**Hand-over after the visit to a stair maker, for the design office**

The customer cuts tread grooves in stair strings on one machine and mortises in their edges on another. He wants one long-bed CNC machining centre for both. We expect to sell ten a year.

**Work**
- Usually an oak string about 3 m long, 240 mm wide and 40 mm thick. Grooves are cut from above, mortises into the edges.
- Travels 6,000 mm along, 1,000 mm across, 380 mm vertical. Rapids 75 m/min in the plane, 30 m/min vertical.
- 7.5 kW at the cutter, 24,000 rpm.
- At least eight tools changed automatically, from his own HSK-F63 holders, up to 5 kg each.
- Grooves must repeat within 0.2 mm.

**Place**
- The machine, with everything that moves, gets 9 x 4 m. Cabinet, pump and fence stand beside it.
- At most 2.8 m high up to the extraction connection, one 250 mm hose from above.
- Whole installation at most 9,500 kg, on an uneven floor.
- One man loads from the front, along the whole length. Nothing may stand in his way there, and he won't lift timber above 900 mm.
- Two shifts, in fine oak dust.

**Supplies**
- 400 V three-phase, 15 kW. Air at 8 bar. Vacuum of 0.8 bar.

**Standard**
- EN ISO 19085-3, CNC boring and routing machines.

**Cost and our shop**
- Works cost should stay under 120,000 euros.
- We are steel fabricators and machine builders. Our largest mill takes about one metre; anything longer goes to a jobbing shop, paid by the day.
- Ten a year won't pay for patterns or moulds.

---

**What the oak and the speed ask for**

At 24,000 rpm, 7.5 kW is 3 Nm. On a 16 mm cutter that is 3 / 0.008 = 375 N, so cutting forces are small. The hard cases are moving mass at 1.25 m/s, weight hung far out, and dust.

**Keeping the front open in nine metres**

A moving table with 6 m of travel needs more than 12 m of floor, so the work stands still. A portal over the table needs a second 6.7 m guideway and a second drive, and its leg runs where the man loads. I choose a carriage on one runway behind the table, with an arm reaching over it.

The arm is a welded box, 350 wide and 240 high, with 25.4 mm sides. The saddle and all it carries weigh 365 kg, or 3.6 kN. Fully out they hang 930 mm beyond the arm's root. With I = 1.98 x 10^8 mm4, the arm bends 3,580 x 930^3 / (3 x 210,000 x 1.98 x 10^8) = 0.02 mm. Twist and rail deflection come on top.

The X rails are 540 apart. The saddle puts 3.6 x 1,545 / 540 = 10.3 kN on the front one. With the carriage's own 7.8 kN, centred almost over the same rail, that makes 18 kN, so the front rail gets three size 35 blocks and the rear one two. Each is rated 72.9 kN.

**A runway without castings**

A cast bed needs a pattern. Filling the runway's inside with concrete adds 0.44 x 0.685 x 6.7 m x 2.4 t/m3 = 4.8 t, which breaks the mass limit. So runway and table are S235 hollow sections with 10 mm walls, and the runway's bays are closed with plate.

Welding warps them. The runway is therefore stress-relieved, and its rail and rack seats are cut afterwards in one clamping on the hired portal mill. The carriage goes the same way. Saddle and Z slide are single 25 mm plates, ground on both faces and short enough for our own mill. Eighteen levelling mounts take up the floor.

**Six metres at 75 m/min**

A screw's whirling speed falls with the square of its length. The Y screw, 1,288 mm between bearings, whirls at an estimated 3,000 rpm; one of 6.7 m would do so near 110 rpm. X therefore gets a helical rack, teeth down under the rail bar so that chips don't lie in them.

| Axis | Drive | Motor speed at full rapid | Rated force |
|---|---|---|---|
| X | 15:1 hypoid gearbox, 240 mm a turn | 4,688 of 5,000 rpm | 6.2 x 15 x 0.9 / 0.0382 = 2,190 N |
| Y | screw 40 x 32 | 2,344 of 2,500 rpm | set to 1,810 N |
| Z | screw 32 x 10 | 3,000 of 3,200 rpm | 4,500 N |

X moves 1,163 kg, and its rotor counts as another 230 kg. Its 5,500 N peak gives about 4 m/s2. The Z slide weighs 155 kg; with a 5 kg tool it turns its screw back with 1,570 x 0.010 / (2 pi) = 2.5 Nm, and the motor's brake holds 12 Nm.

**Grooves from above, mortises from the side**

The main spindle takes HSK-F63. For the edges, four fixed horizontal motors would put 80 kg on the slide. Instead one 20 kg spindle has a cutter at each end and hangs on a C axis turning 90 degrees each way. Its motor, reducer and bearing weigh about 17 kg.

A cutter tip stands up to 285 mm from the C axis, so a side force of 375 N asks 107 Nm. The 100:1 reducer gives 180 Nm. A crossed roller bearing carries the head, and a spacer ground to the measured gap keeps it from being strained against the reducer.

The unit weighs about 50 kg. An air cylinder of 50 bore lifts it with 990 N at 6 bar. It parks above the main cutter and may turn only when fully lowered.

**Holding a string and still reaching its edges**

Clamps would stand in the cutters' way, so vacuum pods hold the work. They are 70 mm high, which puts the middle of a 40 mm string 90 mm above the table. The side spindle is 52 mm from axis to underside and passes with 38 mm to spare.

A large pod holds pi x 82^2 x 0.08 = 1.7 kN. One circuit keeps it on the table, a second clamps the work. Valves on the rails close by themselves at uncovered pods.

The table top is phenolic laminate on steel decks. A long surfacing cutter reaches 9 mm below its nominal level, so the machine levels its own table as far as the main spindle reaches. That replaces milling a 6.7 m frame.

**Tools inside the travel**

Nine acetal forks stand at the right-hand end, at x = 6,852. The main spindle reaches 6,857, so no extra axis is needed. Eight forks are filled and one waits for the tool in the spindle. An aluminium hood keeps dust off the tapers.

**Ten sets of parts**

Frame members are sawn and drilled in jigs. Sheet and thin plate are cut by laser and bent where needed; heavy plate is cut by plasma. Screw housings are milled from blocks, in C45 at the bearings and aluminium at the nuts. Pods are turned aluminium. None needs its own mould. Rails, screws, servos, gearboxes, spindles, chains and valves are bought.

**Dust, cables and air**

Cover strips close the X, Y and Z rails' screw holes, the blocks have wipers, and a pump greases the Y and Z nuts. Suction from the dust shoe and both side hoods meets in a low junction over the head. Blast gates shut off the side hoods when they're idle.

Three energy chains follow X, Y and Z. A junction box on the saddle joins the head's sensors and valves to one control cable. One inverter feeds the two spindles in turn, because both together would take the whole 15 kW.

**Building and servicing it**

Runway and table are levelled and bolted together, then get rails and racks. The carriage goes onto its blocks, and a jack screw lifts the X gearbox into mesh. The screw sets are built on the bench. Saddle, slide, C unit and main spindle follow, then chains, covers and guard. Motors come off sideways, with their clamp screws reached through holes.

**Check against the brief**

- **Grooves and mortises on one machine:** met, but a string's two long edges need two settings.
- **Travels:** met, 6,000 x 1,000 x 380 mm.
- **Rapids:** the motors reach them on all axes. Y runs at about 78% of its estimated whirling speed, to be tested.
- **Cutter, 7.5 kW at 24,000 rpm:** met by both spindles, one at a time.
- **Tools:** met, nine places. The 5 kg limit is met on Z; the forks' grip is to be tested.
- **Repeat within 0.2 mm:** to be tested.
- **Floor:** met, 7.9 x 2.7 m of the 9 x 4 m, with the hood open and the chain at its far end. Levelling on the uneven floor is to be tested.
- **Height:** met, 2.53 m of 2.8 m.
- **Mass:** specified at 8,640 kg, 860 kg under the limit of 9,500 kg. Cabinet, pump and fence aren't in the model, so it isn't shown that the whole installation keeps the limit. Their weights must be added up before release; to be weighed.
- **Loading height:** met, pods 779 mm above the floor, against 900 mm.
- **Clear front:** met. No rail or post stands there, and nothing lies on the floor. The steel deck overhangs its front beam by 100 mm. A stop button with its box takes 53 + 39 = 92 mm, so it ends 8 mm behind the edge; with 60 mm of overhang it would stand out by 32 mm. The deck's underside lies 50 mm above the button's middle, so a man with his eyes 1.6 m up sees it from 8 x 990 / 50 - 8 = 150 mm in front of the edge, and can strike it from there. The vacuum is switched by a flat button under the same edge, at the string's middle, because the loader could trip over a foot pedal and its lead. The wider deck costs him 40 mm of reach.
- **Two shifts in dust:** to be tested.
- **15 kW supply:** to be tested over a real cycle.
- **Air and vacuum:** the pressures suffice, as the air parts work at 6 of the 8 bar and the pods are reckoned with 0.8 bar. The flow they need is still to be worked out.
- **EN ISO 19085-3:** to be tested. Stop buttons and fence open both channels of a safety relay.
- **Cost:** not costed; parts and hours must be priced against the 120,000 euros. Sawn sections, one hired milling set-up per frame and the self-levelled table serve it.

Trade-offs I accept, and misses that stay open:
- The side spindle measures 545 mm over its cutters, and only 185 mm lie between runway and string. It cuts one long edge in a setting; the string is turned round for the other.
- The X buffers meet 910 J of moving mass, 275 J of drive force and 180 J from the rotor: 1,365 J, with chains and cables on top. One buffer takes only 1,360 J, so two stand side by side at each end of the carriage's striker and take 2 x 1,360 = 2,720 J, against end stops 150 mm wide. Each is ordered with its orifices bored for about half the load, 700 J, so that the pair still uses its whole 50 mm. That leaves 2 x 700 - 1,365 = 35 J for chains and cables, so their share has to be calculated and the bores matched to it before ordering. How the two share the load is to be tested. A fatter buffer finds no room above the cross members, and a longer stroke would cost room at the runway's ends.
- The Y buffer takes 300 J, which misses the need. The saddle brings 285 J, and screw and rotor up to 135 J more if the drive doesn't brake. The drive's peak push over the stroke adds 3,390 x 0.045 = 153 J, which makes 573 J. A buffer as wide as the bearing cap, 84 mm, would take about 465 J by its volume, and the arm's end leaves the screw set only 22 mm to grow. So before release a larger buffer and the room for it have to be worked out, and then tested. If it makes the Y screw longer, the whirling speed falls and must be worked out again.
- At peak force the X gearbox carries 210 Nm, its full peak rating. In a buffer stop under full drive the rotor adds 180 / 0.05 x 0.0382 = 138 Nm, 348 Nm in all, which overloads it, so it must be inspected after one. That is no cure: it needs a gearbox rated for such a stop, or a torque limiter, and the model has neither.
- The main spindle doesn't reach the first 857 mm of the table.

The larger Y buffer isn't in the model yet.

design.py (build123d, millimetres) builds the pieces and their assembly, and ends with product, the parts list, where each made piece names the folder of its shop programs. Its other words: bodies: what moves as one, the first standing still; joins: how the copies of a body hold; joints: a tree, each at 0 in the pose drawn; stops: copies that meet at the end of a range; couples: gears, screws, belts and cables; cables: drawn only; order: each copy with the way it comes from, and how far; show: about six seconds of the product at work; slings: cloth or cord fast to two bodies; bends: pressed aside as the other moves; limbs: a latch, tab or flap that bends as part of its piece; carries: the load of its use; yearly: how many are made in a year; spec: the ratings, loads, sizes and flows of such a product; drives: what moves each axis; tools: tool points with their payload. Part 1 of 6:

FILE: design.py
import math

from build123d import *


# Long-bed CNC machining centre for stair parts. x runs along the runway from its left end,
# y from its rear wall toward the table, z up from the floor.

# ---- Stock sheet and plate
T_THIN, T_COVER, T_BRACKET, T_SKIN = 1.9, 2.66, 6.35, 9.53
T_WALL, T_CHEEK, T_PLATE, T_SIDE = 12.7, 15.88, 19.05, 25.4
T_GROUND = 25  # plate ground on both faces
LEAD_IN, SLIP, SOCKET_DEPTH = 0.5, 0.05, 12
EDGE_BREAK = 0.5  # ground on the cut edges of plates that a hand meets
BEND = {T_THIN: 2, T_COVER: 3, T_BRACKET: 9, T_WALL: 20}  # inside radius by thickness

# ---- Metric screws: pitch, tap drill, clearance hole (ISO 273), counterbore (DIN 974), head and key (ISO 4762)
PITCH = {3: 0.5, 4: 0.7, 5: 0.8, 6: 1, 8: 1.25, 10: 1.5, 12: 1.75, 16: 2, 24: 3}
CORE = {3: 2.5, 4: 3.3, 5: 4.2, 6: 5, 8: 6.8, 10: 8.5, 12: 10.2, 16: 14, 24: 21}
CLEAR = {3: 3.4, 4: 4.5, 5: 5.5, 6: 6.6, 8: 9, 10: 11, 12: 13.5, 16: 17.5}
SINK = {5: 10, 6: 11, 8: 15, 10: 18, 12: 20}
HEAD = {3: 5.5, 4: 7, 5: 8.5, 6: 10, 8: 13, 10: 16, 12: 18}
KEY = {3: 2.5, 4: 3, 5: 4, 6: 5, 8: 6, 10: 8, 12: 10}
BUTTON = {5: (9.5, 2.75, 3), 6: (10.5, 3.3, 4)}  # ISO 7380: head, height, key
WASHER = {6: (6.4, 12, 1.6), 8: (8.4, 16, 1.6), 16: (17, 50, 3)}  # ISO 7089, M16 ISO 7093: bore, outside, thickness
LOCK_WASHER = (6.4, 11, 0.7)  # DIN 6798 A
HEXAGON = {8: (13, 5.3), 12: (18, 7.5), 16: (24, 10)}  # ISO 4017: across flats, height
G_EIGHTH = 9.73  # ISO 228 G1/8
SWITCH_THREAD, SWITCH_NUT = 12, (17, 4)  # IEC 60947-5-2 barrel M12 x 1
CLINCH_NUT = (8.7, 2, 6.4, 0.9)  # M5: body, its height, shank, its length
KEY_5, KEY_10 = (5, 5, 16, 3), (10, 8, 32, 5)  # DIN 6885 A: width, height, length, depth in the shaft
KEY_TIGHT = 0.02  # seat P9
DOWEL, DOWEL_HOLE = (10, 24), 13  # ISO 2338 m6, and the depth of its blind hole
DOWEL_SLOT = (12, DOWEL[0] + SLIP)  # takes the second dowel of a pair, and points at the first

# ---- Working strokes of 6000, 1000 and 380; the ranges add the overtravel to the buffers
X_WORK, Y_WORK, Z_WORK = (-1260, 4740), (-840, 160), (-380, 0)
OVERTRAVEL = (10, 10, 5)
X_RANGE, Y_RANGE, Z_RANGE = ((low - over, high + over) for (low, high), over in zip((X_WORK, Y_WORK, Z_WORK), OVERTRAVEL))
RETRACT, C_SWING, HOOD_SWING = 350, 90, 100  # retract stroke and hood swing

# ---- Hollow sections: width, height, wall, corner radius
POST_TUBE, UPRIGHT_TUBE = (200, 100, 10, 15), (100, 200, 10, 15)
BEAM_TUBE, CROSS_TUBE = (100, 150, 10, 15), (200, 150, 10, 15)
ARM_TUBE, GUIDE_TUBE, DUCT_TUBE = (30, 30, 3, 4), (30, 20, 2, 3), (100, 50, 2, 3)
VACUUM_TUBE, FRAME_TUBE, FRONT_TUBE = (40, 40, 6, 8), (50, 50, 6, 8), (50, 80, 4, 5)

# ---- Runway
BED_L, BED_W, BED_Z = 6700, 640, 60
POST_W, POST_D = POST_TUBE[:2]
POST_PITCH, POST_H = 1300, 685
POST_X = [POST_W / 2 + POST_PITCH * i for i in range(6)]
BAY_X = [x + POST_PITCH / 2 for x in POST_X[:-1]]
BAY_L, INNER_W = POST_PITCH - POST_W, BED_W - 2 * POST_D
BEAM_Z = BED_Z + POST_H
BED_TOP = BEAM_Z + BEAM_TUBE[1]
PANEL_H = 620
LIFT_OFFSET, LIFT_H, LIFT_HOLE, LIFT_TUBE = 425, 70, 76.5, (76.1, 5)
STOP_TIE_X = 50
PAD = (300, 100, 25)
END_FOOT_Y = (PAD[0] / 2, BED_W - PAD[0] / 2)
MOUNT_D, MOUNT_H, MOUNT_STUD, MOUNT_NUT = 150, 22, 115, (36, 12)

# ---- Profile rails to ISO 12090: rail (width, height, waist, pitch, screw, counterbore depth),
# block (height, gap, width, body, flange, length, steel length, hole pitches, thread, thread depth)
RAIL = {35: (34, 29, 25, 80, 8, 12), 30: (28, 26, 20.5, 80, 8, 12),
        25: (23, 22, 16.6, 60, 6, 9), 20: (20, 17.5, 14.6, 60, 5, 8.5)}
BLOCK = {35: (48, 7.5, 100, 68, 18, 152, 120, 62, 82, 10, 18), 30: (45, 6, 60, 60, 10, 97.4, 70, 40, 40, 8, 10),
         25: (40, 5.5, 48, 48, 10, 84, 58, 35, 35, 6, 8), 20: (30, 4.6, 44, 44, 8, 77.5, 50.5, 36, 32, 5, 6)}
BLOCK_PLAY, GROOVE_PLAY = 0.15, 2
STRIP_EDGE, STRIP_T = 4, 0.5  # cover strip over a rail's screws

# ---- X rails, rack and stops
WAY_L = 6720
RAIL_Y = POST_D / 2
BAR_W, BAR_T, BAR_OVERHANG, BAR_GROOVE = 140, 25, 45, 3
BAR_L, X_RAIL_L, RACK_L = WAY_L / 3, WAY_L / 2, WAY_L / 4
X_SEAT_Z = BED_TOP + BAR_T - BAR_GROOVE
RACK_SEAT, RACK_LEDGE = (13, 50), (20, 6)
RACK_SIDE, RACK_SCREW_PITCH, RACK_SCREW_DROP, RACK_SINK = 29, 120, 12, 9
RACK_DOWEL = (8, 40)
MODULE, TEETH, TOOTH_PITCH, PRESSURE_ANGLE, BACKLASH = 3, 24, 10, 20, 0.3
HELIX = math.acos(math.pi * MODULE / TOOTH_PITCH)
PINION_R = TEETH * TOOTH_PITCH / (2 * math.pi)
STOP_BAR, STOP_R, STOP_Z, LASHING_SCREW = (150, 412, 50), 15, 545, (0, 335)
STOP_SCREWS = [(y, z) for y in (-18, 18) for z in (30, 160)]
# Hydraulic buffers, two at each end: 1163 kg at 1250 mm/s bring 910 J, and the drive's peak another 275 J over the stroke
BUFFER, BUFFER_FLANGE, BUFFER_SCREW_Y, PLUNGER_D, BUFFER_STROKE = (45, 120), (96, 58, 15), 36, 35, 50
BUFFER_OFFSET, BUFFER_NAMES = 50, ("left rear", "left front", "right rear", "right front")

# ---- Chain tray and cable tray
TRAY_ARM_L, TRAY_Z = 298, 508
TRAY_ARM_X = [60 + 1085 * i for i in range(7)] + [6660]
NUT_STRIP = (213, 20, 8)
EARTH_BOSS, BOND_Z = (20, 16), 300
GUIDE_L, FLOOR_L, FLOOR_X = 3300, 1510, 330
FLOOR_TUCK = 0.45  # the floor reaches under the guide's round corner until they touch
TRAY_X, TRAY_L, TRAY_W, TRAY_H, TRAY_T = 3350, 3400, 260, 60, 1.5
TRAY_SLOT, TRAY_SLOT_PITCH = (25, 7), 50
CONNECTOR = (60, 220, 48)
LUG_PALM, LUG_TUBE, LUG_BARREL = (11, 2, 6.4), (6.8, 4.8), (11.5, 20.5)  # ring terminal 10 mm2, M6
AIR_BAR, AIR_BAR_BACK, AIR_BAR_SCREWS, AIR_LANE = (30, 252, 18), 130, [(0, -80), (0, 80)], 9
DUCT_SLOPE, DUCT_L, DUCT_Z = 45, 600, 516
DUCT_FLANGE, DUCT_WINDOW = (112, 86), (96, (-6, 32))
TRUNK_D, TRUNK_PITCH = (10, 14, 16, 18), 22

# ---- Energy chains: width, height, side plate, pitch, bend radius, crossbar, links, run before the bend
X_CHAIN = (210, 57, 12, 62.5, 170, 20, 68, 2934)
Y_CHAIN = (170, 70, 10, 56, 105, 52, 34, 1315)
Z_CHAIN = (100, 46, 8, 45, 85, 28, 15, 230)
CHAIN_END, CHAIN_FOOT, CHAIN_BAR, CHAIN_SCREW_BACK, CHAIN_SCREW_IN = 70, 4, 5, 45, 45
X_CHAIN_Y, Y_CHAIN_AT, Z_CHAIN_Y, Z_CHAIN_Z, Z_CHAIN_SCREW = -160, (-65, 230), -275, 393, 25

# ---- Table
TABLE_BEAM_Y, LEG_H = (810, 1740), 300
SILL_PAD = (320, 100, 25)
SILL_BOLT_X, SILL_HOLE = 135, 22
SILL_Y = (BED_W + 2 * SILL_PAD[2], TABLE_BEAM_Y[1] + POST_D / 2)
LEG_Z = BED_Z + POST_D
DECK_Z = LEG_Z + LEG_H + UPRIGHT_TUBE[1]
TABLE_Y, DECK_W, SHEET_W, SHEET_T = 1275, 1150, 1130, 30
DECK_LIP = 40  # brings the deck's front edge out past the stop buttons
SHORT_L, LONG_L = 760, 1980
LONG_X = [SHORT_L + LONG_L * (i + 0.5) for i in range(3)]
TABLE_Z = DECK_Z + T_PLATE + SHEET_T
SHEET_EDGE, SHEET_SINK, SHEET_RECESS, SHEET_GAP = 60, 14, 18, 2
SOCKET_D, SOCKET_BORE, SOCKET_AT = 50, 20, (680, 295)
EDGE_STOP_X, END_STOP_X, PIN_L = 560, 1700, 112  # sockets and pins that the work is laid against
POD_D, SMALL_POD_D, POD_H = 180, 120, 70
SEAL_W, SEAL_T, SEAL_SUNK, POD_WAY, POD_WAY_IN = 8, 6, 4.4, 9, 30
FACING_W, FACING_T, FACING_GAP, POD_PORT_Z, POD_VALVE_L = 16, 2, 6, (50, 20), 40
POD_Y, SMALL_POD_Y = 945, 850
POD_X, SMALL_POD_X = [2600 + 400 * i for i in range(8)], [5600 + 125 * i for i in range(8)]
STRING, STRING_GROOVE, MORTISE = (3060, 240, 40), (2500, 18, 16), (1260, 18, 28)  # the work covers all large pods
# The upper rail sucks the work onto the pods, the lower one the pods onto the table: start, end, level, shift of the ports
VACUUM_LINES = ((2200, 6560, 580, 0), (2450, 6560, 500, 25))
VACUUM_WAY, VACUUM_TAIL, VACUUM_TAIL_IN, VACUUM_SWITCH_IN, TAIL_GRIP = 25, (32, 55), 60, 25, 25
VACUUM_BUTTON_X, VACUUM_BUTTON = -1025, (28, 10)  # on the right front beam; the left one is alike and has the same holes
JOIST_PITCH = 660
STATION_X, STATION_RISE, STATION, STATION_HOLES = (-1275, 1275), 50, (68, 68, 53), (20, 27)

# ---- Tool rack, about the pivot of its hood
RACK_PIVOT = (7080, TABLE_Y, 780)
RACK_W = TABLE_BEAM_Y[1] - TABLE_BEAM_Y[0] + POST_D
RACK_SIDE_OUTLINE = [(-510, -300), (-370, -300), (35, -28, 20), (35, 35, 20), (-100, 115), (-200, 115),
                     (-270, 42), (-370, 42), (-370, -140, 10), (-510, -140)]
FRONT_BEAM_AT, FORK_BAR_AT, FORK_BAR = (-345, 0), (-140, 90), (60, 40)
TOOL_X, TOOL_PITCH, TOOLS = -228, 110, 9
FORK, FORK_TIP, FORK_LIP, FORK_MOUTH, FORK_SCREWS = (133, 84, 14), 15, 8.4, 53.6, [(88, -22), (88, 22)]
FORK_NECK, FORK_FLARE, FORK_RECESS, FORK_OUT = 55.2, 2, 71, 38
FORK_SLIT, FORK_SLIT_Y, FORK_SLIT_X = 6.35, 25.5, (14, 52)
HOOD_OUTLINE = [(50, 25), (50, 325), (-130, 325), (-335, 135), (-335, 45)]
HOOD_W, HOOD_BOSS = 1066, 40
HUB_D, HUB_L, HOOD_SHAFT, HOOD_BUSH, HOOD_PLAY = 50, 20, 17, 15, 1.5
ACTUATOR_D, ACTUATOR_L, ACTUATOR_BOLTS, PIVOT_BOSS, PIVOT_FLANGE = 90, 100, 56, 24, (70, 10)
HOOD_VALVE_SCREWS = [(-330, -60), (-280, -60)]

# ---- Tool holder HSK-F63 (DIN 69893-6) with an ER32 nut
HSK_FLANGE, HSK_FLANGE_L, HSK_TAPER, HSK_TAPER_L = 63, 26, 38, 25
HSK_GROOVE, HSK_GROOVE_Z, HSK_ROOT, HSK_FLANK = 55, 18, 3.75, math.tan(math.radians(30))  # gripper groove, a V of 60 degrees
NUT_D, HOLDER_L, CUTTER_D, CUTTER_L, CUTTER_OUT = 50, 75, 16, 85, 45
SKIM_D, SKIM_HEAD, SKIM_L = 100, 22, 190  # long surfacing tool, with which the machine levels its own table

# ---- Carriage, about the middle of its base's underside at the runway's rear wall
CARRIAGE_X = 1610
BASE_X, BASE_Y, BASE_T = 300, (-196, 665), 28.75
BASE_LAND, BASE_LAND_Y = 3, (100, 538)  # left as rolled between the milled seats; the rear blocks lie against it
TOP_X, TOP_Z, ARM_Z, ARM_END, UPSTAND = 175, 400, 160, 1700, 45
INNER_X = TOP_X - T_SIDE
SLOPE = math.atan2(BASE_X - TOP_X, TOP_Z - BASE_T)
SLOPE_L = math.hypot(BASE_X - TOP_X, TOP_Z - BASE_T)
X_BLOCK_X, ACCESS_PLUG = 216, (20, 8)
BULKHEAD_Y, ARM_RIB_Y = (90, BASE_Y[1]), 1180
SIDE_WINDOW, TOP_WINDOW = ((-165, 10), (55, 130)), (15, (-160, 30))
COVER_WINDOW, COVER_SCREWS, SKIRT, COVER_STEP_Y = ((-165, 5), (25, 85)), (30, 290), 115, -80
WINDOW_R, TRIM = 15, (5, 2, 1.5)  # edge trim: lip, wall, thickness of the lip
STRIKER, STRIKER_SCREWS = (250, 200, 60), [(x, y) for x in (-90, 0, 90) for y in (-86, 86)]
# Each switch trips just past the end of the working stroke: X on the end stops, Y and Z on the nut housings.
X_SWITCH_X, X_SWITCH_PROUD, SWITCH_PROUD = 197, 5, 4
Y_SWITCHES, Z_SWITCHES = [(484, 352), (1550, 352)], [(-30, 378), (-20, -58)]
DISTRIBUTOR, DISTRIBUTOR_AT, DISTRIBUTOR_SCREWS = (50, 140, 20), (60, -110), [(0, -60), (0, 60)]
CHAIN_BRACKET_L, CHAIN_BRACKET_SCREWS, CHAIN_BRACKET_HOLE = 205, (-175, -80), (-66, 40, 56, 32)
CURTAIN_X, CURTAIN_Y, CURTAIN_L, CURTAIN_DROP, CURTAIN_T, STRIP_W = -148, 1200, 1000, 400, 2, 100
HANGER, CLAMP_BAR_T, CURTAIN_SCREW_PITCH = 25, 5, 180

# ---- X drive
PINION_X, PINION_W, PINION_HUB, PINION_BORE = 20, 26, (55, 16), 32
PINION_Y = -RACK_SEAT[0] - RACK_SIDE / 2
DRIVE_W, DRIVE_H, DRIVE_PLATE_Y, CHEEK_Y = 184, 285, -84, -189
DRIVE_FLANGE, DRIVE_FLANGE_SCREWS = ((-72, 165), (CHEEK_Y, -50), 25), [(x, y) for x in (-50, 145) for y in (-145, -66)]
GEARBOX, GEARBOX_BOSS, GEARBOX_SCREWS, HYPOID_OFFSET, GEARBOX_NECK = (120, 130, 88), 70, (49, 42), 25, 110
PINION_GUARD, GUARD_HOLLOW, GUARD_STEPS, GUARD_SET_SCREW = (98, 24, 96), (88, 41), ((54, 30), (83, 10)), 32
LUBRICATOR, LUBRICATOR_Z = (50, 80), 65  # its mouth stands over the pinion's teeth
MESH_SET, JACK_BAR, JACK_SCREW_X = 4, (120, 15), 70

# ---- Servo motors: flange, pilot, bolt circle, shaft to IEC 60072
SERVO, SERVO_PILOT, SERVO_BOLTS, SERVO_FLANGE, SERVO_SHAFT = 96, 80, 100, 12, (19, 40)
SERVO_L, LONG_SERVO_L = 250, 290
PLUG_D, PLUG_X, PLUG_Y, PLUG_BACK, PLUG_L = 26, 18, 68, 45, 40

# ---- Ball screw sets, about the screw's shoulder at the fixed bearing
CENTRE_H, HOUSING_EAR, EAR_T, EAR_SCREW = 50, 75, 30, 64
FIXED_L, FLOATING_L, LANTERN_L, LANTERN_BORE, LANTERN_SPIGOT = 40, 40, 85, 50, (60, 3)
JOURNAL, BEARING_D, BEARING_W, SHOULDER_BORE, FLOAT_GAP = 25, 52, 15, 45, 7  # bearings 7205 and 6205
CAP_GAP, CAP_SINK, FOOT_POCKET = 0.3, 6.5, (166, 3, 8)  # each housing stands in a pocket, against the wall away from the motor
POCKET_PLAY = 0.2  # at the pocket's other wall
CAP_D, CAP_T, CAP_BORE, CAP_BOLTS = 84, 10, 42, 68
Y_BUFFER, Z_BUFFER = (72, 70), (51, 20)  # Y: 365 kg at 1250 mm/s bring 285 J; Z: 155 kg at 500 mm/s bring 19 J
COUPLING, COUPLING_GAP, DRIVE_END = (45, 66), 6, (20, 83)
CLAMP_X, CLAMP_SEAT, CLAMP_SLIT, COUPLING_CLAMPS, INPUT_CLAMP, ACCESS = 16, 6, (1.5, 20), (10, 56), 13, 10
# Screw, lead; flanged nut (Z to DIN 69051): body, length, flange, its thickness, flats, bolt circle, screw, hole angles
Y_NUT = (40, 32, 73, 88, 114, 17, 84, 93, 10, (60, 120, 240, 300))
Z_NUT = (32, 10, 50, 90, 80, 12, 62, 65, 8, (45, 90, 135, 225, 270, 315))
# Nut housing: length, half width, height of its seat over the axis, half the screw pitch across and along
Y_HOUSING, Z_HOUSING = (60, 58, 50, 49, 15), (50, 48, 52, 38, 13)
NUT_HOUSING_BACK = 43

# ---- Y axis
Y_SEAT, Y_GROOVE, Y_RAIL_L, Y_RAIL_Z, Y_SCREW_Z, Y_SHOULDER = (50, 60), 5, 1520, 112, 302, 380
SADDLE_Y, Y_BLOCK_Y, Y_BLOCK_SINK = 1425, (-295, 10), 12
SADDLE_X = TOP_X + Y_SEAT[1] - Y_GROOVE + BLOCK[30][0]

# ---- Saddle, about the middle of its back on the Y screw's level
SADDLE_HALF, SADDLE_WING, SADDLE_Z, SADDLE_EAR_Y, SADDLE_EAR_Z = 165, -345, (-157, 243, 583), (-473, 372), (46, 156)
Z_RIB, Z_GROOVE, Z_RAIL_L, Z_RAIL_Y, Z_RAIL_MID, Z_SHOULDER = (50, 65), 3, 720, 125, 220, 423
RIB_SCREWS, RIB_DOWELS = (-300, -150, 0, 150, 300), (-240, 240)
SHELF_L, SHELF_Y, SHELF_LEG, SHELF_CUT = 445, (-480, -130), 135, (165, -335)
SHELF_SCREWS = [(y, z) for y in (-315, -165) for z in (188, 225)]
WEB, WEB_X, RIB_Y, APRON_RISE = (250, 130), -290, -230, 45
BOX_AT, BOX = (-340, -317.5), (190, 195, 112)
BOX_LIP, BOX_GAP, BOX_SCREWS, BOX_FEET = 22, 4, (70, 86), (60, 30, 0, 35)
BOX_GROMMETS, GROMMET, BOX_SEAL = ((10, 70), (55, 70), (-74, 88)), (22, 28, 10), (8, 3)
BOX_INLET, BOX_OUTLET = (156, 34, 35), (150, 62)
INLET_R, ENTRY, ENTRY_SCREW_Y, ENTRY_LEADS = 12, (15, 170, 64), 77, ((-42.5, 52), (-57.5, 38), (-57.5, 52))
BOARD, BOARD_AT, BOARD_HOLES, STANDOFF = (124, 50, 1.6), (-26, -47), (58, 21), (4.2, 8)
BOARD_PLUG_Y, BOARD_PLUG_H, CONTROL_PLUG_X, FIELD_PLUG_X = 16, 10, (-33.75, 32.75), (-33.75, -12.75, -0.5, 13.5, 36.25)
VALVES, VALVES_AT, VALVE_SCREW_X = (210, 50, 45), (20, 88), 96
FILTER_X, FILTER_PORT, FILTER_SCREWS = (-235, -143), (38, 24), [(-105, 0), (-105, 20)]
ANCHOR = (38, 70)

# ---- Guard and extraction, in the saddle's frame
GUARD_X, GUARD_Z, ROOF_X = (125, 535), (33, 691), 265
GUARD_ARM_L, GUARD_FLANGE, GUARD_FLANGE_SCREW = 480, (50, 110, 10), 42
GUARD_ARM_Z = sum(SADDLE_EAR_Z) / 2
ARM_SCREW_X, MAST_SCREW_Z = (150, 270, 390, 490), (353, 433, 529)
MAST_TOP = 1005
STAY, STAY_BACK, STAY_SCREWS, LUG_T = (215, 50, 15), 15, (150, 180), 12
PUMP_SCREWS, PUMP = [(x, z) for x in (280, 389) for z in (353, 531)], (140, 210, 90)
# The front hose stands straight over the dust shoe's short lobe
HOSE_AT, SPIGOT_D, SPIGOT_WALL, SPIGOT_L = [(360, 225), (327, -315), (460, -245)], 114.3, 2, 45
HOSE_L, HOSE_RIB, SLEEVE_L, PIPE_D, PIPE_L, PIPE_SEAT = 185, 14, 545, 100, 605, 20
WIPER, SPIGOT_DROP, SIDE_HOSE_D = (124, 15, 3), 30, 80
GATE, GATE_COLLAR, GATE_ANGLES = (140, 100, 16), 25, (-32, 90)
MANIFOLD_AT, OUTLET_D, OUTLET_Z, MAIN_HOSE_L = (310, -95), 250, (1033, 1163), 130

# ---- Z slide, about the foot of its back under the Z screw
SLIDE_X, SLIDE_Z = T_GROUND + Z_RIB[1] - Z_GROOVE + BLOCK[25][0], 73
SLIDE_Y, SLIDE_H, Z_BLOCK_Z = (-203, 40, 320), (610, 510), (230, 445)
RETRACT_RAIL_L, RETRACT_RAIL_Y, RETRACT_Y = 600, 55, -125
CYLINDER_X, CYLINDER_FOOT, CYLINDER_Z, FOOT_SCREW_Y = 66, (78, 90, 25), 220, 37
CYLINDER, CYLINDER_CAP, CYLINDER_BORE, CYLINDER_SCREWS, CYLINDER_COLLAR = 65, 33, 50, 23.25, 40  # ISO 15552
ROD_D, ROD_OUT, ROD_THREAD = 20, 37, (16, 32)  # ISO 15552
ROD_BUSH, ROD_FLOAT, ROD_END_PLAY, ROD_WASHER = (22, 34, 5), 3, 0.5, 3  # lets the rod find its own line
SPINDLE, SPINDLE_L, SPINDLE_Y, SPINDLE_Z, SPINDLE_NOSE, NOSE_D = 120, 310, 225, 110, 180, 90
ADAPTER, ADAPTER_SCREWS = (190, SPINDLE_L, 20), [(y, z) for y in (-79, 79) for z in (-130, 25, 125)]
SPINDLE_SCREWS = [(y, z) for y in (-40, 40) for z in (-120, 0, 120)]
ADAPTER_DOWELS, SPINDLE_DOWELS = [(79, -90), (79, 85)], [(0, -120), (0, 120)]
SHOE_R, SHOE_H, SHOE_WALL, SHOE_TOP, SHOE_DROP, BRUSH_H = 75, 58, 6, 22, 165, 75
# Guided cylinder, bore 20, that lifts the shoe over the racked tools
SHOE_LIFT, LIFTER, LIFTER_X, LIFTER_PLATE, LIFTER_ROD_X = 150, (84, 36, 205), 10, (70, 43, 10), 27
LIFTER_SCREWS, SHOE_SCREWS = [(x, z) for x in (-17, 17) for z in (20, 150)], [(-10, 58), (30, 58)]
CARRIER, CARRIER_SCREWS = (165, 70), [(-190, 305), (-170, 345)]
SLIDE_DISTRIBUTOR, BUNDLE_CLAMP_Y, BUNDLE_CLAMP, BUNDLE_SCREW_DROP = (62, 380), -60, (35, 16, 46, 4), 12
CABLE_CLIP, CLIP_Z = (12.4, 15, 1.5, 16), 260

# ---- C unit, about the C axis at the underside of its bracket
C_X, C_Z = 128, 130
RETRACT_PLATE, RETRACT_BLOCK_Z, SPINE, RETRACT_SINK = (156, 430, 20), (270, 430), (64, 27), 5.5
C_BRACKET_T, C_BRACKET_NOSE, ROD_EAR, C_BRACKET_SCREWS = 40, 72, 20, (-66, -46, 46, 66)
C_BRACKET_DOWEL_Y, ROD_BUSH_L = 28, C_BRACKET_T + ROD_END_PLAY
ROLLER, ROLLER_BOLTS, ROLLER_TRACK = (55, 120, 15), (65, 105), 85  # crossed roller bearing 55 x 120
REDUCER_L, REDUCER_PILOT, REDUCER_BOLTS = 130, 60, 80
OUTPUT_FLANGE, OUTPUT_BOLTS, OUTPUT_PILOT = (54, 5), 40, (20, 3)
C_HUB, C_HUB_PILOT, CRADLE, CRADLE_SCREWS = (78, 8, 52, 33), (54, 3), (104, 240, 15), (28, 105)
C_SPACER_T, C_SPACER_BORE = 2, 20.5
# The side spindle has a cutter at each end, so that half a turn of C points one of them every way
SIDE_SPINDLE, SIDE_ENDS, SIDE_NOSE, SIDE_OUT = 104, (175, 150), (56, 25), 110  # rear and front end
CUP_R, CUP_L, CUP_H, CUP_WALL, CUP_BACK, CUP_BOLTS, CUP_BRUSH = 50, 160, 58, 5, 12, 76, 50
ELBOW_R, ELBOW_WALL, ELBOW_RUNS, ELBOW_SEAT, ELBOW_CUFF = 80, 1.5, (10, 80), 10, 30


# ======== Places ========

UP, DOWN = (0, 0, 1), (0, 0, -1)
LEFT, RIGHT, REAR, FRONT = (-1, 0, 0), (1, 0, 0), (0, -1, 0), (0, 1, 0)
STANDING, HANGING = (Align.CENTER, Align.CENTER, Align.MIN), (Align.CENTER, Align.CENTER, Align.MAX)
XZ, YZ = Plane.XZ.location, Plane.YZ.location
FLIP, TURN, QUARTER = Rot(180, 0, 0), Rot(0, 0, 180), Rot(0, 0, 90)
UPRIGHT = Plane(origin=(0, 0, 0), x_dir=UP, z_dir=FRONT).location
CUT = Mode.SUBTRACT


def facing(x, y, z, way):
    """A place whose z axis points the given way."""
    return Plane(origin=(x, y, z), z_dir=way).location


def above(points, z=0, frame=Location()):
    """Places on a face that looks up."""
    return [frame * Pos(x, y, z) for x, y in points]


def below(points, z=0, frame=Location()):
    """Places on a face that looks down."""
    return [frame * Pos(x, y, z) * FLIP for x, y in points]


def within(frames, places):
    """The places repeated in each of the frames."""
    return [frame * place for frame in frames for place in places]


def seen_from(frame, places, sunk=0):
    """The places in the coordinates of a piece that stands at frame, moved down their axes."""
    return [frame.inverse() * place * Pos(0, 0, -sunk) for place in places]


def corners(a, b, x=0, y=0):
    return [(x + i * a, y + j * b) for i in (-1, 1) for j in (-1, 1)]


def polar(r, angle):
    return r * math.cos(math.radians(angle)), r * math.sin(math.radians(angle))


def bolt_circle(d, count, start=0):
    return [polar(d / 2, start + 360 * i / count) for i in range(count)]


def row(length, pitch):
    """Points at a pitch along x, centred on a length."""
    count = int((length - pitch / 4) // pitch) + 1
    return [((i - (count - 1) / 2) * pitch, 0) for i in range(count)]


def rail_holes(size, length):
    return row(length, RAIL[size][3])


def block_holes(size):
    return corners(BLOCK[size][7] / 2, BLOCK[size][8] / 2)


def sheet_holes(length):
    count = round(length / 600) + 1
    return [((length - 2 * SHEET_EDGE) * (i / (count - 1) - 0.5), j * (SHEET_W / 2 - SHEET_EDGE))
            for i in range(count) for j in (-1, 0, 1)]


def screw_span(nut, buffer, stroke):
    """From the fixed bearing's shoulder to the floating housing."""
    return CAP_T + 2 * buffer[1] + nut[3] + stroke[1] - stroke[0]


def sheet_sockets(length):
    """On the long sheets there are two more, for pins behind the work and at its end."""
    stops = [(EDGE_STOP_X, POD_Y - (STRING[1] + SOCKET_BORE) / 2 - TABLE_Y), (END_STOP_X, POD_Y - TABLE_Y)]
    return [(x - length / 2, y) for x, y in [SOCKET_AT] + (stops if length == LONG_L else [])]


def chain_return(chain):
    """Where the last pin of an energy chain lies along its first run."""
    _, _, _, pitch, radius, _, links, run = chain
    return run - (links * pitch - run - math.pi * radius)


def chain_feet(chain, across, sides):
    """The screw places on the fixed and the moving end; a side of +1 has its foot toward the top."""
    drop = chain[1] / 2 - CHAIN_FOOT
    return [[facing(x - CHAIN_SCREW_BACK, y, z + side * drop, (0, 0, -side)) for y in (-across, across)]
            for x, z, side in zip((0, chain_return(chain)), (0, 2 * chain[4]), sides)]


# The links
BED_SIDES = [Location(), Pos(BED_L, BED_W) * TURN]
CARRIAGE = Pos(CARRIAGE_X, 0, X_SEAT_Z + BLOCK[35][0])
SADDLE = CARRIAGE * Pos(SADDLE_X, SADDLE_Y, Y_SCREW_Z)
SLIDE = SADDLE * Pos(SLIDE_X, 0, SLIDE_Z)
C_UNIT = SLIDE * Pos(C_X, RETRACT_Y, C_Z)
TOOL_RACK = Pos(*RACK_PIVOT)

# Table
VACUUM_Y = TABLE_BEAM_Y[0] - (POST_D + VACUUM_TUBE[0]) / 2
VACUUM_RAILS = [Pos((start + end) / 2, VACUUM_Y, z) for start, end, z, _ in VACUUM_LINES]
VACUUM_L = [end - start for start, end, _, _ in VACUUM_LINES]
VACUUM_PORTS = [[facing(x + shift - (start + end) / 2, -VACUUM_TUBE[0] / 2, 0, REAR) for x in POD_X + SMALL_POD_X]
                for start, end, _, shift in VACUUM_LINES]
VACUUM_INLETS = [Pos(VACUUM_TAIL_IN - length / 2, 0, -VACUUM_TUBE[1] / 2) * FLIP for length in VACUUM_L]
SWITCH_PORTS = [Pos(length / 2 - VACUUM_SWITCH_IN, -VACUUM_TUBE[0] / 2) * XZ for length in VACUUM_L]
STATION_FACES = [facing(x, POST_D / 2, STATION_RISE, FRONT) for x in STATION_X]
VACUUM_BUTTON_FACE = facing(VACUUM_BUTTON_X, POST_D / 2, 0, FRONT)  # under the stop buttons' cable


def pod_ports(d):
    """For the top and for the underside."""
    return [facing(0, 2 - d / 2, z, REAR) for z in POD_PORT_Z]


# X buffers, in the ends of the striker
BUFFER_FACES = [Plane(origin=(side * (STRIKER[0] / 2 + BUFFER_FLANGE[2]), y, -STRIKER[2] / 2), x_dir=FRONT, z_dir=(side, 0, 0)).location
                for side in (-1, 1) for y in (-BUFFER_OFFSET, BUFFER_OFFSET)]
BUFFER_HOLES = [(-BUFFER_SCREW_Y, 0), (BUFFER_SCREW_Y, 0)]
STRIKER_AT = CARRIAGE * Pos(0, BED_W / 2, -BASE_LAND)

# X drive
PINION_Z = BED_TOP - RACK_LEDGE[1] - RACK_SIDE + MODULE - PINION_R - CARRIAGE.position.Z
GEARBOX_Y = DRIVE_PLATE_Y - T_CHEEK
X_GEAR = CARRIAGE * Plane(origin=(PINION_X, GEARBOX_Y, PINION_Z), x_dir=RIGHT, z_dir=FRONT).location
X_INPUT = Plane(origin=(GEARBOX_NECK, HYPOID_OFFSET, -GEARBOX[2] / 2), x_dir=UP, z_dir=LEFT).location * TURN
PINION_OUT = PINION_Y - GEARBOX_Y
GUARD_SCREW = facing(-PINION_GUARD[0] / 2, 0, GUARD_SET_SCREW, LEFT)
LUBRICATOR_PORT = facing(PINION_GUARD[0] / 2, 0, LUBRICATOR_Z, RIGHT)
JACK_Y = (CHEEK_Y - T_CHEEK + DRIVE_PLATE_Y) / 2
JACK_SCREWS = corners(JACK_SCREW_X, (DRIVE_PLATE_Y - CHEEK_Y) / 2)
RACK_SCREWS = row(RACK_L, RACK_SCREW_PITCH)
RACK_DOWELS = [(s * (RACK_L / 2 - RACK_SCREW_PITCH), 0) for s in (-1, 1)]

# Ball screw sets: z along the screw toward the nut, x away from the plate that carries it
Y_SET = CARRIAGE * Plane(origin=(TOP_X + CENTRE_H, Y_SHOULDER, Y_SCREW_Z), x_dir=RIGHT, z_dir=FRONT).location
Z_SET = SADDLE * Plane(origin=(T_GROUND + CENTRE_H, 0, Z_SHOULDER), x_dir=RIGHT, z_dir=DOWN).location
Y_SPAN, Z_SPAN = screw_span(Y_NUT, Y_BUFFER, Y_RANGE), screw_span(Z_NUT, Z_BUFFER, Z_RANGE)
SETS, FAR_ENDS = [Y_SET, Z_SET], [Y_SET * Pos(0, 0, Y_SPAN), Z_SET * Pos(0, 0, Z_SPAN)]
Y_NUT_AT = Y_SET * Pos(0, 0, CAP_T + Y_BUFFER[1] - Y_RANGE[0] + Y_NUT[5])
Z_NUT_AT = Z_SET * Pos(0, 0, CAP_T + Z_BUFFER[1] + Z_RANGE[1] + Z_NUT[5])
FIXED_FEET = [facing(EAR_T - CENTRE_H, y, z, RIGHT) for y, z in corners(EAR_SCREW, FIXED_L / 4, y=-FIXED_L / 2)]
FLOATING_FEET = within([Pos(0, 0, FLOATING_L)], FIXED_FEET)
SERVO_HOLES = bolt_circle(SERVO_BOLTS, 4, 45)
MOTOR_FACE = Pos(0, 0, -FIXED_L - LANTERN_L)
COUPLING_AT = Pos(0, 0, COUPLING_GAP) * QUARTER


def clamp_screws(zs):
    """The screws across the slit of a clamping hub."""
    return [facing(CLAMP_X, -CLAMP_SEAT, z, REAR) for z in zs]


def nut_holes(nut):
    return [polar(nut[7] / 2, angle) for angle in nut[9]]


def housing_feet(housing):
    length, _, seat_h, across, along = housing
    return [facing(seat_h, y, z, RIGHT) for y, z in corners(across, along, y=length / 2)]


def set_feet(i):
    return within([SETS[i]], FIXED_FEET) + within([FAR_ENDS[i]], FLOATING_FEET)


def foot_pockets(i):
    """The middle of each housing's foot, with x along the screw, and its length."""
    return [(frame * Plane(origin=(-CENTRE_H, 0, sum(ends) / 2), x_dir=UP, z_dir=RIGHT).location, ends[1] - ends[0])
            for frame, ends in ((SETS[i], (-FIXED_L, -CAP_GAP)), (FAR_ENDS[i], (0, FLOATING_L)))]


# Plates and rails, each with z out of the face that carries the next piece
RIGHT_SIDE = CARRIAGE * Pos(INNER_X, 0, 0) * YZ
SADDLE_PLATE, SLIDE_PLATE = SADDLE * YZ, SLIDE * YZ
X_BLOCKS = [CARRIAGE * Pos(x, y, -BLOCK[35][0]) for x in (-X_BLOCK_X, X_BLOCK_X) for y in (RAIL_Y, BED_W - RAIL_Y)]
X_BLOCKS += [CARRIAGE * Pos(0, BED_W - RAIL_Y, -BLOCK[35][0])]  # a third on the front rail, which carries the arm
Y_SEATS = [RIGHT_SIDE * Pos(ARM_END - Y_RAIL_L / 2, Y_SCREW_Z + z, T_SIDE) for z in (-Y_RAIL_Z, Y_RAIL_Z)]
Y_BLOCKS = [SADDLE_PLATE * Pos(y, z, -BLOCK[30][0]) for y in Y_BLOCK_Y for z in (-Y_RAIL_Z, Y_RAIL_Z)]
Z_RIBS = [SADDLE_PLATE * Pos(y, Z_RAIL_MID, T_GROUND) * QUARTER for y in (-Z_RAIL_Y, Z_RAIL_Y)]
Z_BLOCKS = [SLIDE_PLATE * Pos(y, z, -BLOCK[25][0]) * QUARTER for y in (-Z_RAIL_Y, Z_RAIL_Y) for z in Z_BLOCK_Z]
RETRACT_RAILS = [SLIDE_PLATE * Pos(RETRACT_Y + y, SLIDE_H[0] / 2, T_GROUND) * QUARTER for y in (-RETRACT_RAIL_Y, RETRACT_RAIL_Y)]
RETRACT_X = T_GROUND + BLOCK[20][0] - C_X
RETRACT_BACK = C_UNIT * Pos(RETRACT_X, 0, C_BRACKET_T) * YZ
RETRACT_BLOCKS = [RETRACT_BACK * Pos(y, z - C_BRACKET_T, -BLOCK[20][0]) * QUARTER
                  for y in (-RETRACT_RAIL_Y, RETRACT_RAIL_Y) for z in RETRACT_BLOCK_Z]

# Dowels, each placed on the face that it stands in; blocks and rails are pushed against theirs before they are tightened
Y_BLOCK_PINS = below([(y, Y_RAIL_Z + (BLOCK[30][2] + DOWEL[0]) / 2) for y in Y_BLOCK_Y], 0, SADDLE_PLATE)
Z_BLOCK_PINS = below([(-Z_RAIL_Y - (BLOCK[25][2] + DOWEL[0]) / 2, z) for z in Z_BLOCK_Z], 0, SLIDE_PLATE)
RAIL_PINS = above([(RETRACT_Y + RETRACT_RAIL_Y + (RAIL[20][0] + DOWEL[0]) / 2, z) for z in (60, 350, 540)], T_GROUND, SLIDE_PLATE)
RIB_PINS = within(Z_RIBS, above([(x, 0) for x in RIB_DOWELS]))


def block_screws(size, blocks, lift=0):
    return within(blocks, above(block_holes(size), BLOCK[size][0] + lift))


def rail_screws(size, length, rails):
    return within(rails, above(rail_holes(size, length), RAIL[size][1] - RAIL[size][5]))


# Slope covers: x along the carriage's y, y up the slope; the left one lies on its top face
REAR_Y = BASE_Y[0] - T_PLATE
RIGHT_SLOPE = CARRIAGE * Pos(BASE_X, 0, BASE_T) * Rot(0, -math.degrees(SLOPE), 0) * YZ
LEFT_SLOPE = CARRIAGE * Pos(-BASE_X, 0, BASE_T) * Rot(0, math.degrees(SLOPE), 0) * YZ * Pos(0, 0, -T_COVER)
LEFT_COVER_HOLES = [(y - T_PLATE / 2, s) for y in BASE_Y for s in COVER_SCREWS]
RIGHT_COVER_HOLES = LEFT_COVER_HOLES[:3] + [(BASE_Y[1] - T_PLATE / 2, SKIRT - COVER_SCREWS[0])]
LEFT_COVER_SCREWS = below(LEFT_COVER_HOLES, 0, LEFT_SLOPE)
RIGHT_COVER_SCREWS = above(RIGHT_COVER_HOLES, T_COVER, RIGHT_SLOPE)
REAR_WALL, RIB_FACE = CARRIAGE * Pos(0, BASE_Y[0], 0) * XZ, CARRIAGE * Pos(0, BASE_Y[1], 0) * XZ
LEFT_RIB, RIGHT_RIB = RIB_FACE * Pos(-TOP_X, BASE_T), RIB_FACE * Pos(TOP_X, BASE_T)

# Energy chains and what their ends are screwed to
X_CHAIN_FIXED = Pos(TRAY_ARM_X[3] - CHAIN_SCREW_BACK, X_CHAIN_Y, TRAY_Z + T_THIN + X_CHAIN[1] / 2) * TURN
Y_CHAIN_FIXED = CARRIAGE * Pos(*Y_CHAIN_AT, TOP_Z + Y_CHAIN[1] / 2) * QUARTER
Z_CHAIN_AT = (SLIDE_X - T_BRACKET - Z_CHAIN[1] / 2 - 2 * Z_CHAIN[4], Z_CHAIN_Y, Z_CHAIN_Z)
Z_CHAIN_FIXED = SADDLE * Plane(origin=Z_CHAIN_AT, x_dir=UP, z_dir=RIGHT).location
X_CHAIN_ACROSS, Y_CHAIN_ACROSS = X_CHAIN[0] / 2 - CHAIN_SCREW_IN, Y_CHAIN[0] / 2 - CHAIN_SCREW_IN
X_CHAIN_FEET = [within([X_CHAIN_FIXED], end) for end in chain_feet(X_CHAIN, X_CHAIN_ACROSS, (-1, -1))]
Y_CHAIN_FEET = [within([Y_CHAIN_FIXED], end) for end in chain_feet(Y_CHAIN, Y_CHAIN_ACROSS, (-1, -1))]
Z_CHAIN_FEET = [within([Z_CHAIN_FIXED], end) for end in chain_feet(Z_CHAIN, Z_CHAIN_SCREW, (1, 1))]
TRAY_HOLES = [(0, -X_CHAIN_ACROSS), (0, X_CHAIN_ACROSS)]
CHAIN_BRACKET_DROP = CARRIAGE.position.Z - TRAY_Z - T_THIN - 2 * X_CHAIN[4]
CHAIN_BRACKET = CARRIAGE * Pos(-BASE_X, X_CHAIN_Y, -CHAIN_BRACKET_DROP) * QUARTER
CHAIN_BRACKET_BOLTS = [CARRIAGE * facing(-BASE_X - T_BRACKET, y, BASE_T / 2, LEFT) for y in CHAIN_BRACKET_SCREWS]
TOP_PLATE = CARRIAGE * Pos(0, 0, TOP_Z - T_PLATE)
SHELF_Z = TOP_Z + 2 * Y_CHAIN[4] - Y_SCREW_Z
SHELF_TOP = SADDLE * Pos(0, 0, SHELF_Z)
SHELF = SHELF_TOP * Pos(0, sum(SHELF_Y) / 2, 0) * QUARTER
SHELF_BOLTS = below(SHELF_SCREWS, -T_BRACKET, SADDLE_PLATE)
BOX_FLOOR = SHELF_TOP * Pos(*BOX_AT)
BOARD_FEET = corners(*BOARD_HOLES, *BOARD_AT)
BOX_BOLTS = above(corners(*BOX_FEET), T_COVER, BOX_FLOOR)
ENTRY_AT = BOX_FLOOR * Pos((BOX[0] + ENTRY[0]) / 2, 0)
ENTRY_BOLTS = above([(0, -ENTRY_SCREW_Y), (0, ENTRY_SCREW_Y)], ENTRY[2], ENTRY_AT)
APRON = SHELF_TOP * Pos(WEB_X, SHELF_Y[0], -T_BRACKET - WEB[1] / 2) * XZ
VALVE_ISLAND, VALVE_HOLES = APRON * Pos(*VALVES_AT, T_BRACKET), [(-VALVE_SCREW_X, 0), (VALVE_SCREW_X, 0)]
ANCHOR_AT = SHELF_TOP * Pos(Z_CHAIN_AT[0] + Z_CHAIN[1] / 2, Z_CHAIN_AT[1], 0) * Rot(0, 0, -90)
ANCHOR_BOLTS = above([(-Z_CHAIN_SCREW, ANCHOR[0] - 10), (Z_CHAIN_SCREW, ANCHOR[0] - 10)], T_BRACKET, ANCHOR_AT)
CARRIER_AT = SLIDE_PLATE * Pos(Z_CHAIN_AT[1] - Z_CHAIN[0] / 2 + CARRIER[0] / 2, sum(z for _, z in CARRIER_SCREWS) / 2, -T_BRACKET)
CARRIER_BOLTS = below(CARRIER_SCREWS, -T_BRACKET, SLIDE_PLATE)
BUNDLE_SCREW = (BUNDLE_CLAMP_Y, SLIDE_H[0] - BUNDLE_SCREW_DROP)
Y_LANES, Z_LANES = [18 * (3.5 - i) for i in range(8)], [14 * (2.5 - i) for i in range(6)]
Y_LINES = (10, 12, 12, 12, 12, 10, 12, 10)  # the thickness of the line in each lane
BUNDLE = [(8 + 13 * (k % 2), 10 + 13 * (k // 2)) for k in range(6)]  # the lines on the slide's top edge
OUTLET_Y = [BOX[1] / 2 - BOX[0] / 2 - BOX_AT[0] - SADDLE_X + Y_CHAIN_AT[0] + lane for lane in Y_LANES[:6] + [0]]


def stud(x, y, z, normal, wire):
    return Plane(origin=(x, y, z), x_dir=wire, z_dir=normal).location


# Earth studs, one for each conductor
CARRIAGE_STUDS = [CARRIAGE * stud(-215, -93, BASE_T, UP, LEFT), CARRIAGE * stud(-20, -140, BASE_T, UP, FRONT)]
SADDLE_STUDS = [SADDLE * stud(0, y, 440, LEFT, DOWN) for y in (-140, -100)]
SLIDE_STUDS = [SLIDE * stud(0, -180, 245, LEFT, REAR)]
EARTH_LANE, EARTH_LIFT, STUD_DEPTH = 7, 10, 15

# Guard: its two arms stand on the saddle's ears, the mast on the rear one
GUARD_Y = (SADDLE_EAR_Y[0] - T_THIN, SADDLE_EAR_Y[1] + T_THIN)
GUARD_ARM_Y = (SADDLE_EAR_Y[0] + FRAME_TUBE[0] / 2, SADDLE_EAR_Y[1] - FRAME_TUBE[0] / 2)
GUARD_ARM_X = T_GROUND + GUARD_FLANGE[2] + GUARD_ARM_L / 2
GUARD_FLANGES = above([(y, GUARD_ARM_Z) for y in GUARD_ARM_Y], T_GROUND, SADDLE_PLATE)
GUARD_FLANGE_HOLES = [(0, -GUARD_FLANGE_SCREW), (0, GUARD_FLANGE_SCREW)]
MAST_X, MAST_FOOT = GUARD_X[0] + FRAME_TUBE[0] / 2, GUARD_ARM_Z + FRAME_TUBE[0] / 2
MAST = SADDLE * Pos(MAST_X, GUARD_ARM_Y[0], (MAST_FOOT + MAST_TOP) / 2) * UPRIGHT
STAY_ANGLE = math.degrees(math.atan2(MANIFOLD_AT[1] - GUARD_ARM_Y[0], MANIFOLD_AT[0] - MAST_X))
STAY_AT = SADDLE * Pos(MAST_X, GUARD_ARM_Y[0], MAST_TOP) * Rot(0, 0, STAY_ANGLE)
GUARD = SADDLE * Pos(GUARD_X[1], sum(GUARD_Y) / 2, sum(GUARD_Z) / 2) * UPRIGHT
ARM_SCREWS = [SADDLE * facing(x, y, GUARD_ARM_Z, way) for y, way in zip(GUARD_Y, (REAR, FRONT)) for x in ARM_SCREW_X]
MAST_SCREWS = [SADDLE * facing(MAST_X, GUARD_Y[0], z, REAR) for z in MAST_SCREW_Z]
PUMP_BOLTS = [SADDLE * facing(x, GUARD_Y[0], z, REAR) for x, z in PUMP_SCREWS]
PUMP_AT = SADDLE * Pos(sum(x for x, _ in PUMP_SCREWS) / 4, SADDLE_EAR_Y[0], sum(z for _, z in PUMP_SCREWS) / 4) * XZ
ROOF_Z = GUARD_Z[1] + T_THIN
ROOF = SADDLE * Pos((ROOF_X + GUARD_X[1]) / 2, sum(GUARD_Y) / 2, GUARD_Z[1])
HOSES = above(HOSE_AT, ROOF_Z + 5, SADDLE)
GATES = [SADDLE * Pos(x, y, GUARD_Z[1] - SPIGOT_DROP) * Rot(0, 0, angle) for (x, y), angle in zip(HOSE_AT[1:], GATE_ANGLES)]

SLEEVE_FOOT = SADDLE * Pos(*HOSE_AT[0], GUARD_Z[1] + SPIGOT_L - SLEEVE_L)
MANIFOLD = SADDLE * Pos(*MANIFOLD_AT, OUTLET_Z[0])
MANIFOLD_BOLTS = above([(x, 0) for x in STAY_SCREWS], STAY[2] + LUG_T, STAY_AT)

# Spindles, cylinder and C unit
ADAPTER_AT = SLIDE_PLATE * Pos(SPINDLE_Y, SPINDLE_Z + SPINDLE_L / 2, T_GROUND)
SPINDLE_X = T_GROUND + ADAPTER[2] + SPINDLE / 2
SPINDLE_AT = SLIDE * Pos(SPINDLE_X, SPINDLE_Y, SPINDLE_Z)
SHOE, SHOE_L = SPINDLE_AT * Pos(0, 0, -SHOE_DROP), HOSE_AT[0][0] - SLIDE_X - SPINDLE_X
LIFTER_AT = SPINDLE_AT * Pos(LIFTER_X, (SPINDLE + LIFTER[1]) / 2, 0)
LIFTER_BOLTS = [facing(x, LIFTER[1] / 2 - 6, z, FRONT) for x, z in LIFTER_SCREWS]
ADAPTER_PINS, SPINDLE_PINS = above(ADAPTER_DOWELS, 0, ADAPTER_AT), above(SPINDLE_DOWELS, ADAPTER[2], ADAPTER_AT)
CYLINDER_AT = SLIDE * Pos(CYLINDER_X, 0, CYLINDER_Z)
FOOT_BOLTS = [(y, CYLINDER_Z - CYLINDER_FOOT[2] / 2) for y in (-FOOT_SCREW_Y, FOOT_SCREW_Y)]
ROD_AT = (CYLINDER_X - C_X, -RETRACT_Y)
C_BRACKET_HOLES = [(RETRACT_X + RETRACT_PLATE[2] / 2, y) for y in C_BRACKET_SCREWS]
C_BRACKET_PINS = above([(RETRACT_X + RETRACT_PLATE[2] / 2, y) for y in (-C_BRACKET_DOWEL_Y, C_BRACKET_DOWEL_Y)], C_BRACKET_T, C_UNIT)
CLIP_AT = RETRACT_BACK * Plane(origin=(-RETRACT_PLATE[0] / 2, CLIP_Z, RETRACT_PLATE[2] / 2), x_dir=UP, z_dir=LEFT).location
CRADLE_Z = -C_HUB[1] - CRADLE[2]
SIDE_SPINDLE_AT = C_UNIT * Pos(0, 0, CRADLE_Z - SIDE_SPINDLE / 2) * XZ
SIDE_FACES = [Pos(0, 0, SIDE_ENDS[0]), Pos(0, 0, -SIDE_ENDS[1]) * FLIP]
CUPS = within([SIDE_SPINDLE_AT], SIDE_FACES)
ELBOWS = [C_UNIT * Pos(CUP_L, side * (end + ELBOW_SEAT), CRADLE_Z - SIDE_SPINDLE / 2) * turn
          for side, end, turn in zip((-1, 1), SIDE_ENDS, (Location(), TURN))]

# Tool rack
RACK_SIDES = [TOOL_RACK * Pos(0, y, 0) * XZ for y in (-RACK_W / 2, RACK_W / 2 + T_WALL)]
HOOD_CHEEKS = [TOOL_RACK * Pos(0, y, 0) * XZ for y in (T_THIN - HOOD_W / 2, HOOD_W / 2)]
FORK_Z = FORK_BAR_AT[1] + FORK_BAR[1] / 2
FORKS = [TOOL_RACK * Pos(TOOL_X, TOOL_PITCH * (i - (TOOLS - 1) / 2), FORK_Z) for i in range(TOOLS)]
FORK_BAR_TOP = TOOL_RACK * Pos(FORK_BAR_AT[0], 0, FORK_Z) * QUARTER
ACTUATOR = TOOL_RACK * Plane(origin=(0, RACK_W / 2, 0), x_dir=RIGHT, z_dir=FRONT).location


# ======== Features ========

def block(xs, ys, zs, mode=Mode.ADD):
    """A box between its faces."""
    with Locations((sum(xs) / 2, sum(ys) / 2, sum(zs) / 2)):
        Box(abs(xs[1] - xs[0]), abs(ys[1] - ys[0]), abs(zs[1] - zs[0]), mode=mode)


def about(size, middle=0):
    return middle - size / 2, middle + size / 2


def rod(d, z0, z1, mode=Mode.ADD, frame=Location()):
    """A cylinder on the z axis of a frame."""
    with Locations(frame * Pos(0, 0, (z0 + z1) / 2)):
        Cylinder(d / 2, abs(z1 - z0), mode=mode)


def prism(across, sides, z0, z1, mode=Mode.ADD):
    with BuildSketch(Plane.XY.offset(z0)) as section:
        RegularPolygon(across / 2, sides, major_radius=False)
    extrude(section.sketch, z1 - z0, mode=mode)


def turned(profile, mode=Mode.ADD):
    """A profile of (radius, z) revolved about z."""
    with BuildSketch(Plane.XZ) as section:
        Polygon(*profile, align=None)
    revolve(section.sketch, Axis.Z, mode=mode)


def outline(points, plane=Plane.XY):
    """A sketch through corner points; a third number rounds that corner."""
    with BuildSketch(plane) as sketch:
        Polygon(*[p[:2] for p in points], align=None)
        for x, y, radius in (p for p in points if len(p) == 3):
            fillet(sketch.vertices().sort_by_distance((x, y, 0))[0], radius)
    return sketch.sketch


def plate(points, thickness, z=0, mode=Mode.ADD):
    extrude(outline(points, Plane.XY.offset(z)), thickness, dir=UP, mode=mode)


def rectangle(xs, ys, radius=None):
    points = [(xs[0], ys[0]), (xs[1], ys[0]), (xs[1], ys[1]), (xs[0], ys[1])]
    return [(*p, radius) for p in points] if radius else points


def hollow(tube, length):
    """A hollow section along x."""
    width, height, wall, radius = tube
    with BuildSketch(Plane.YZ.offset(-length / 2)) as section:
        RectangleRounded(width, height, radius)
        RectangleRounded(width - 2 * wall, height - 2 * wall, radius - wall, mode=CUT)
    extrude(section.sketch, length)


def folded(path, thickness, length):
    """Sheet bent about x. The path of (y, z) runs along one face; the metal lies to its left."""
    ways = [(Vector(b) - Vector(a)).normalized() for a, b in zip(path, path[1:])]
    near, far, radius = [], [], BEND[thickness]
    for point, before, after in zip(path, ways[:1] + ways, ways + ways[-1:]):
        mitre = Vector(-before.Y - after.Y, before.X + after.X) * (thickness / (1 + before.dot(after)))
        bend = before.cross(after).Z
        radii = [(radius + thickness,), (radius,)] if bend > 0 else [(radius,), (radius + thickness,)]
        near.append((*point, *radii[0]) if abs(bend) > 1e-6 else point)
        far.append((point[0] + mitre.X, point[1] + mitre.Y, *(radii[1] if abs(bend) > 1e-6 else ())))
    extrude(outline(near + far[::-1], Plane.YZ.offset(-length / 2)), length, dir=RIGHT)


def drilled(places, d, depth):
    with Locations(*places):
        Cylinder(d / 2, depth, align=HANGING, mode=CUT)


def tapped(places, size, depth):
    """Blind threads, with the tap drill's run-out under them."""
    drilled(places, size, depth)
    drilled(places, CORE[size], depth + 2 * PITCH[size])


def counterbored(places, size, depth, sink):
    drilled(places, CLEAR[size], depth)
    drilled(places, SINK[size], sink)


def seat(place, d, depth):
    """A bored seat with its lead-in."""
    with Locations(place):
        Cylinder(d / 2, depth, align=HANGING, mode=CUT)
        Cone(d / 2, d / 2 + LEAD_IN, LEAD_IN, align=HANGING, mode=CUT)


def slotted(places, length, width, depth):
    """Slots along the x of each place."""
    with BuildSketch(*[Plane(place) for place in places]) as slots:
        SlotOverall(length, width)
    extrude(slots.sketch, -depth, mode=CUT)


def dowelled(places, depth):
    """For a pair of dowels: a hole reamed H7 that places the piece, and a slot in line with it that keeps it from turning."""
    first, second = places
    way = (second.position - first.position).normalized()
    drilled([first], DOWEL[0], depth)
    slotted([Plane(origin=second.position, x_dir=way, z_dir=Plane(second).z_dir).location], *DOWEL_SLOT, depth)


def dressed_plate(points, thickness):
    """A plate whose outline is broken on both faces."""
    plate(points, thickness)
    chamfer(edges().filter_by(Axis.Z, reverse=True), EDGE_BREAK)


def dress_folded(thickness):
    """Breaks all cut edges of a sheet that is bent about x."""
    bend_lines = faces().filter_by(GeomType.CYLINDER).edges().filter_by(Axis.X)
    chamfer([edge for edge in edges() if edge.length > 1.1 * thickness and edge not in bend_lines], EDGE_BREAK)


def pocketed(frame, pockets):
    for place, length in pockets:
        walls = (-length / 2 - POCKET_PLAY, length / 2)
        extrude(outline(rectangle(walls, about(FOOT_POCKET[0]), FOOT_POCKET[2]), Plane(frame.inverse() * place)), -FOOT_POCKET[1], mode=CUT)


def key_place(shaft, key, middle):
    """Where a DIN 6885 A key lies on the +x side of a shaft along z."""
    return Plane(origin=(shaft / 2 - key[3], 0, middle), x_dir=UP, z_dir=RIGHT).location


def key_seat(shaft, key, middle):
    slotted([key_place(shaft, key, middle) * Pos(0, 0, key[1])], key[2], key[0] - KEY_TIGHT, key[1])


def keyway(shaft, key, zs, play=SLIP):
    block((0, keyway_depth(shaft, key)), about(key[0] + play), zs, CUT)


def keyway_depth(shaft, key):
    return shaft / 2 - key[3] + key[1] + 0.3


# ======== Runway ========

def make_tube(tube, length):
    with BuildPart() as piece:
        hollow(tube, length)
    return piece.part


def make_flat(points, thickness):
    with BuildPart() as piece:
        plate(points, thickness)
    return piece.part


def make_pipe(d, wall, length):
    with BuildPart() as pipe:
        rod(d, 0, length)
        rod(d - 2 * wall, 0, length, CUT)
    return pipe.part


def make_post():
    return make_tube(POST_TUBE, POST_H)


def make_top_beam():
    return make_tube(BEAM_TUBE, BED_L / 2)


def make_cross_member():
    return make_tube(CROSS_TUBE, INNER_W)


def make_tie():
    return make_tube(POST_TUBE, INNER_W)


def make_end_tie():
    with BuildPart() as tie:
        hollow(POST_TUBE, INNER_W)
        drilled(below([(y - BED_W / 2, 0) for y in END_FOOT_Y], -POST_D / 2), 25, POST_TUBE[2])  # room for the levelling screws
    return tie.part


def make_stop_tie():
    middle = BEAM_Z - UPRIGHT_TUBE[1] / 2
    with BuildPart() as tie:
        hollow(UPRIGHT_TUBE, INNER_W)
        drilled([facing(y, -UPRIGHT_TUBE[0] / 2, STOP_Z + z - middle, REAR) for y, z in STOP_SCREWS], 12, UPRIGHT_TUBE[2])
    return tie.part
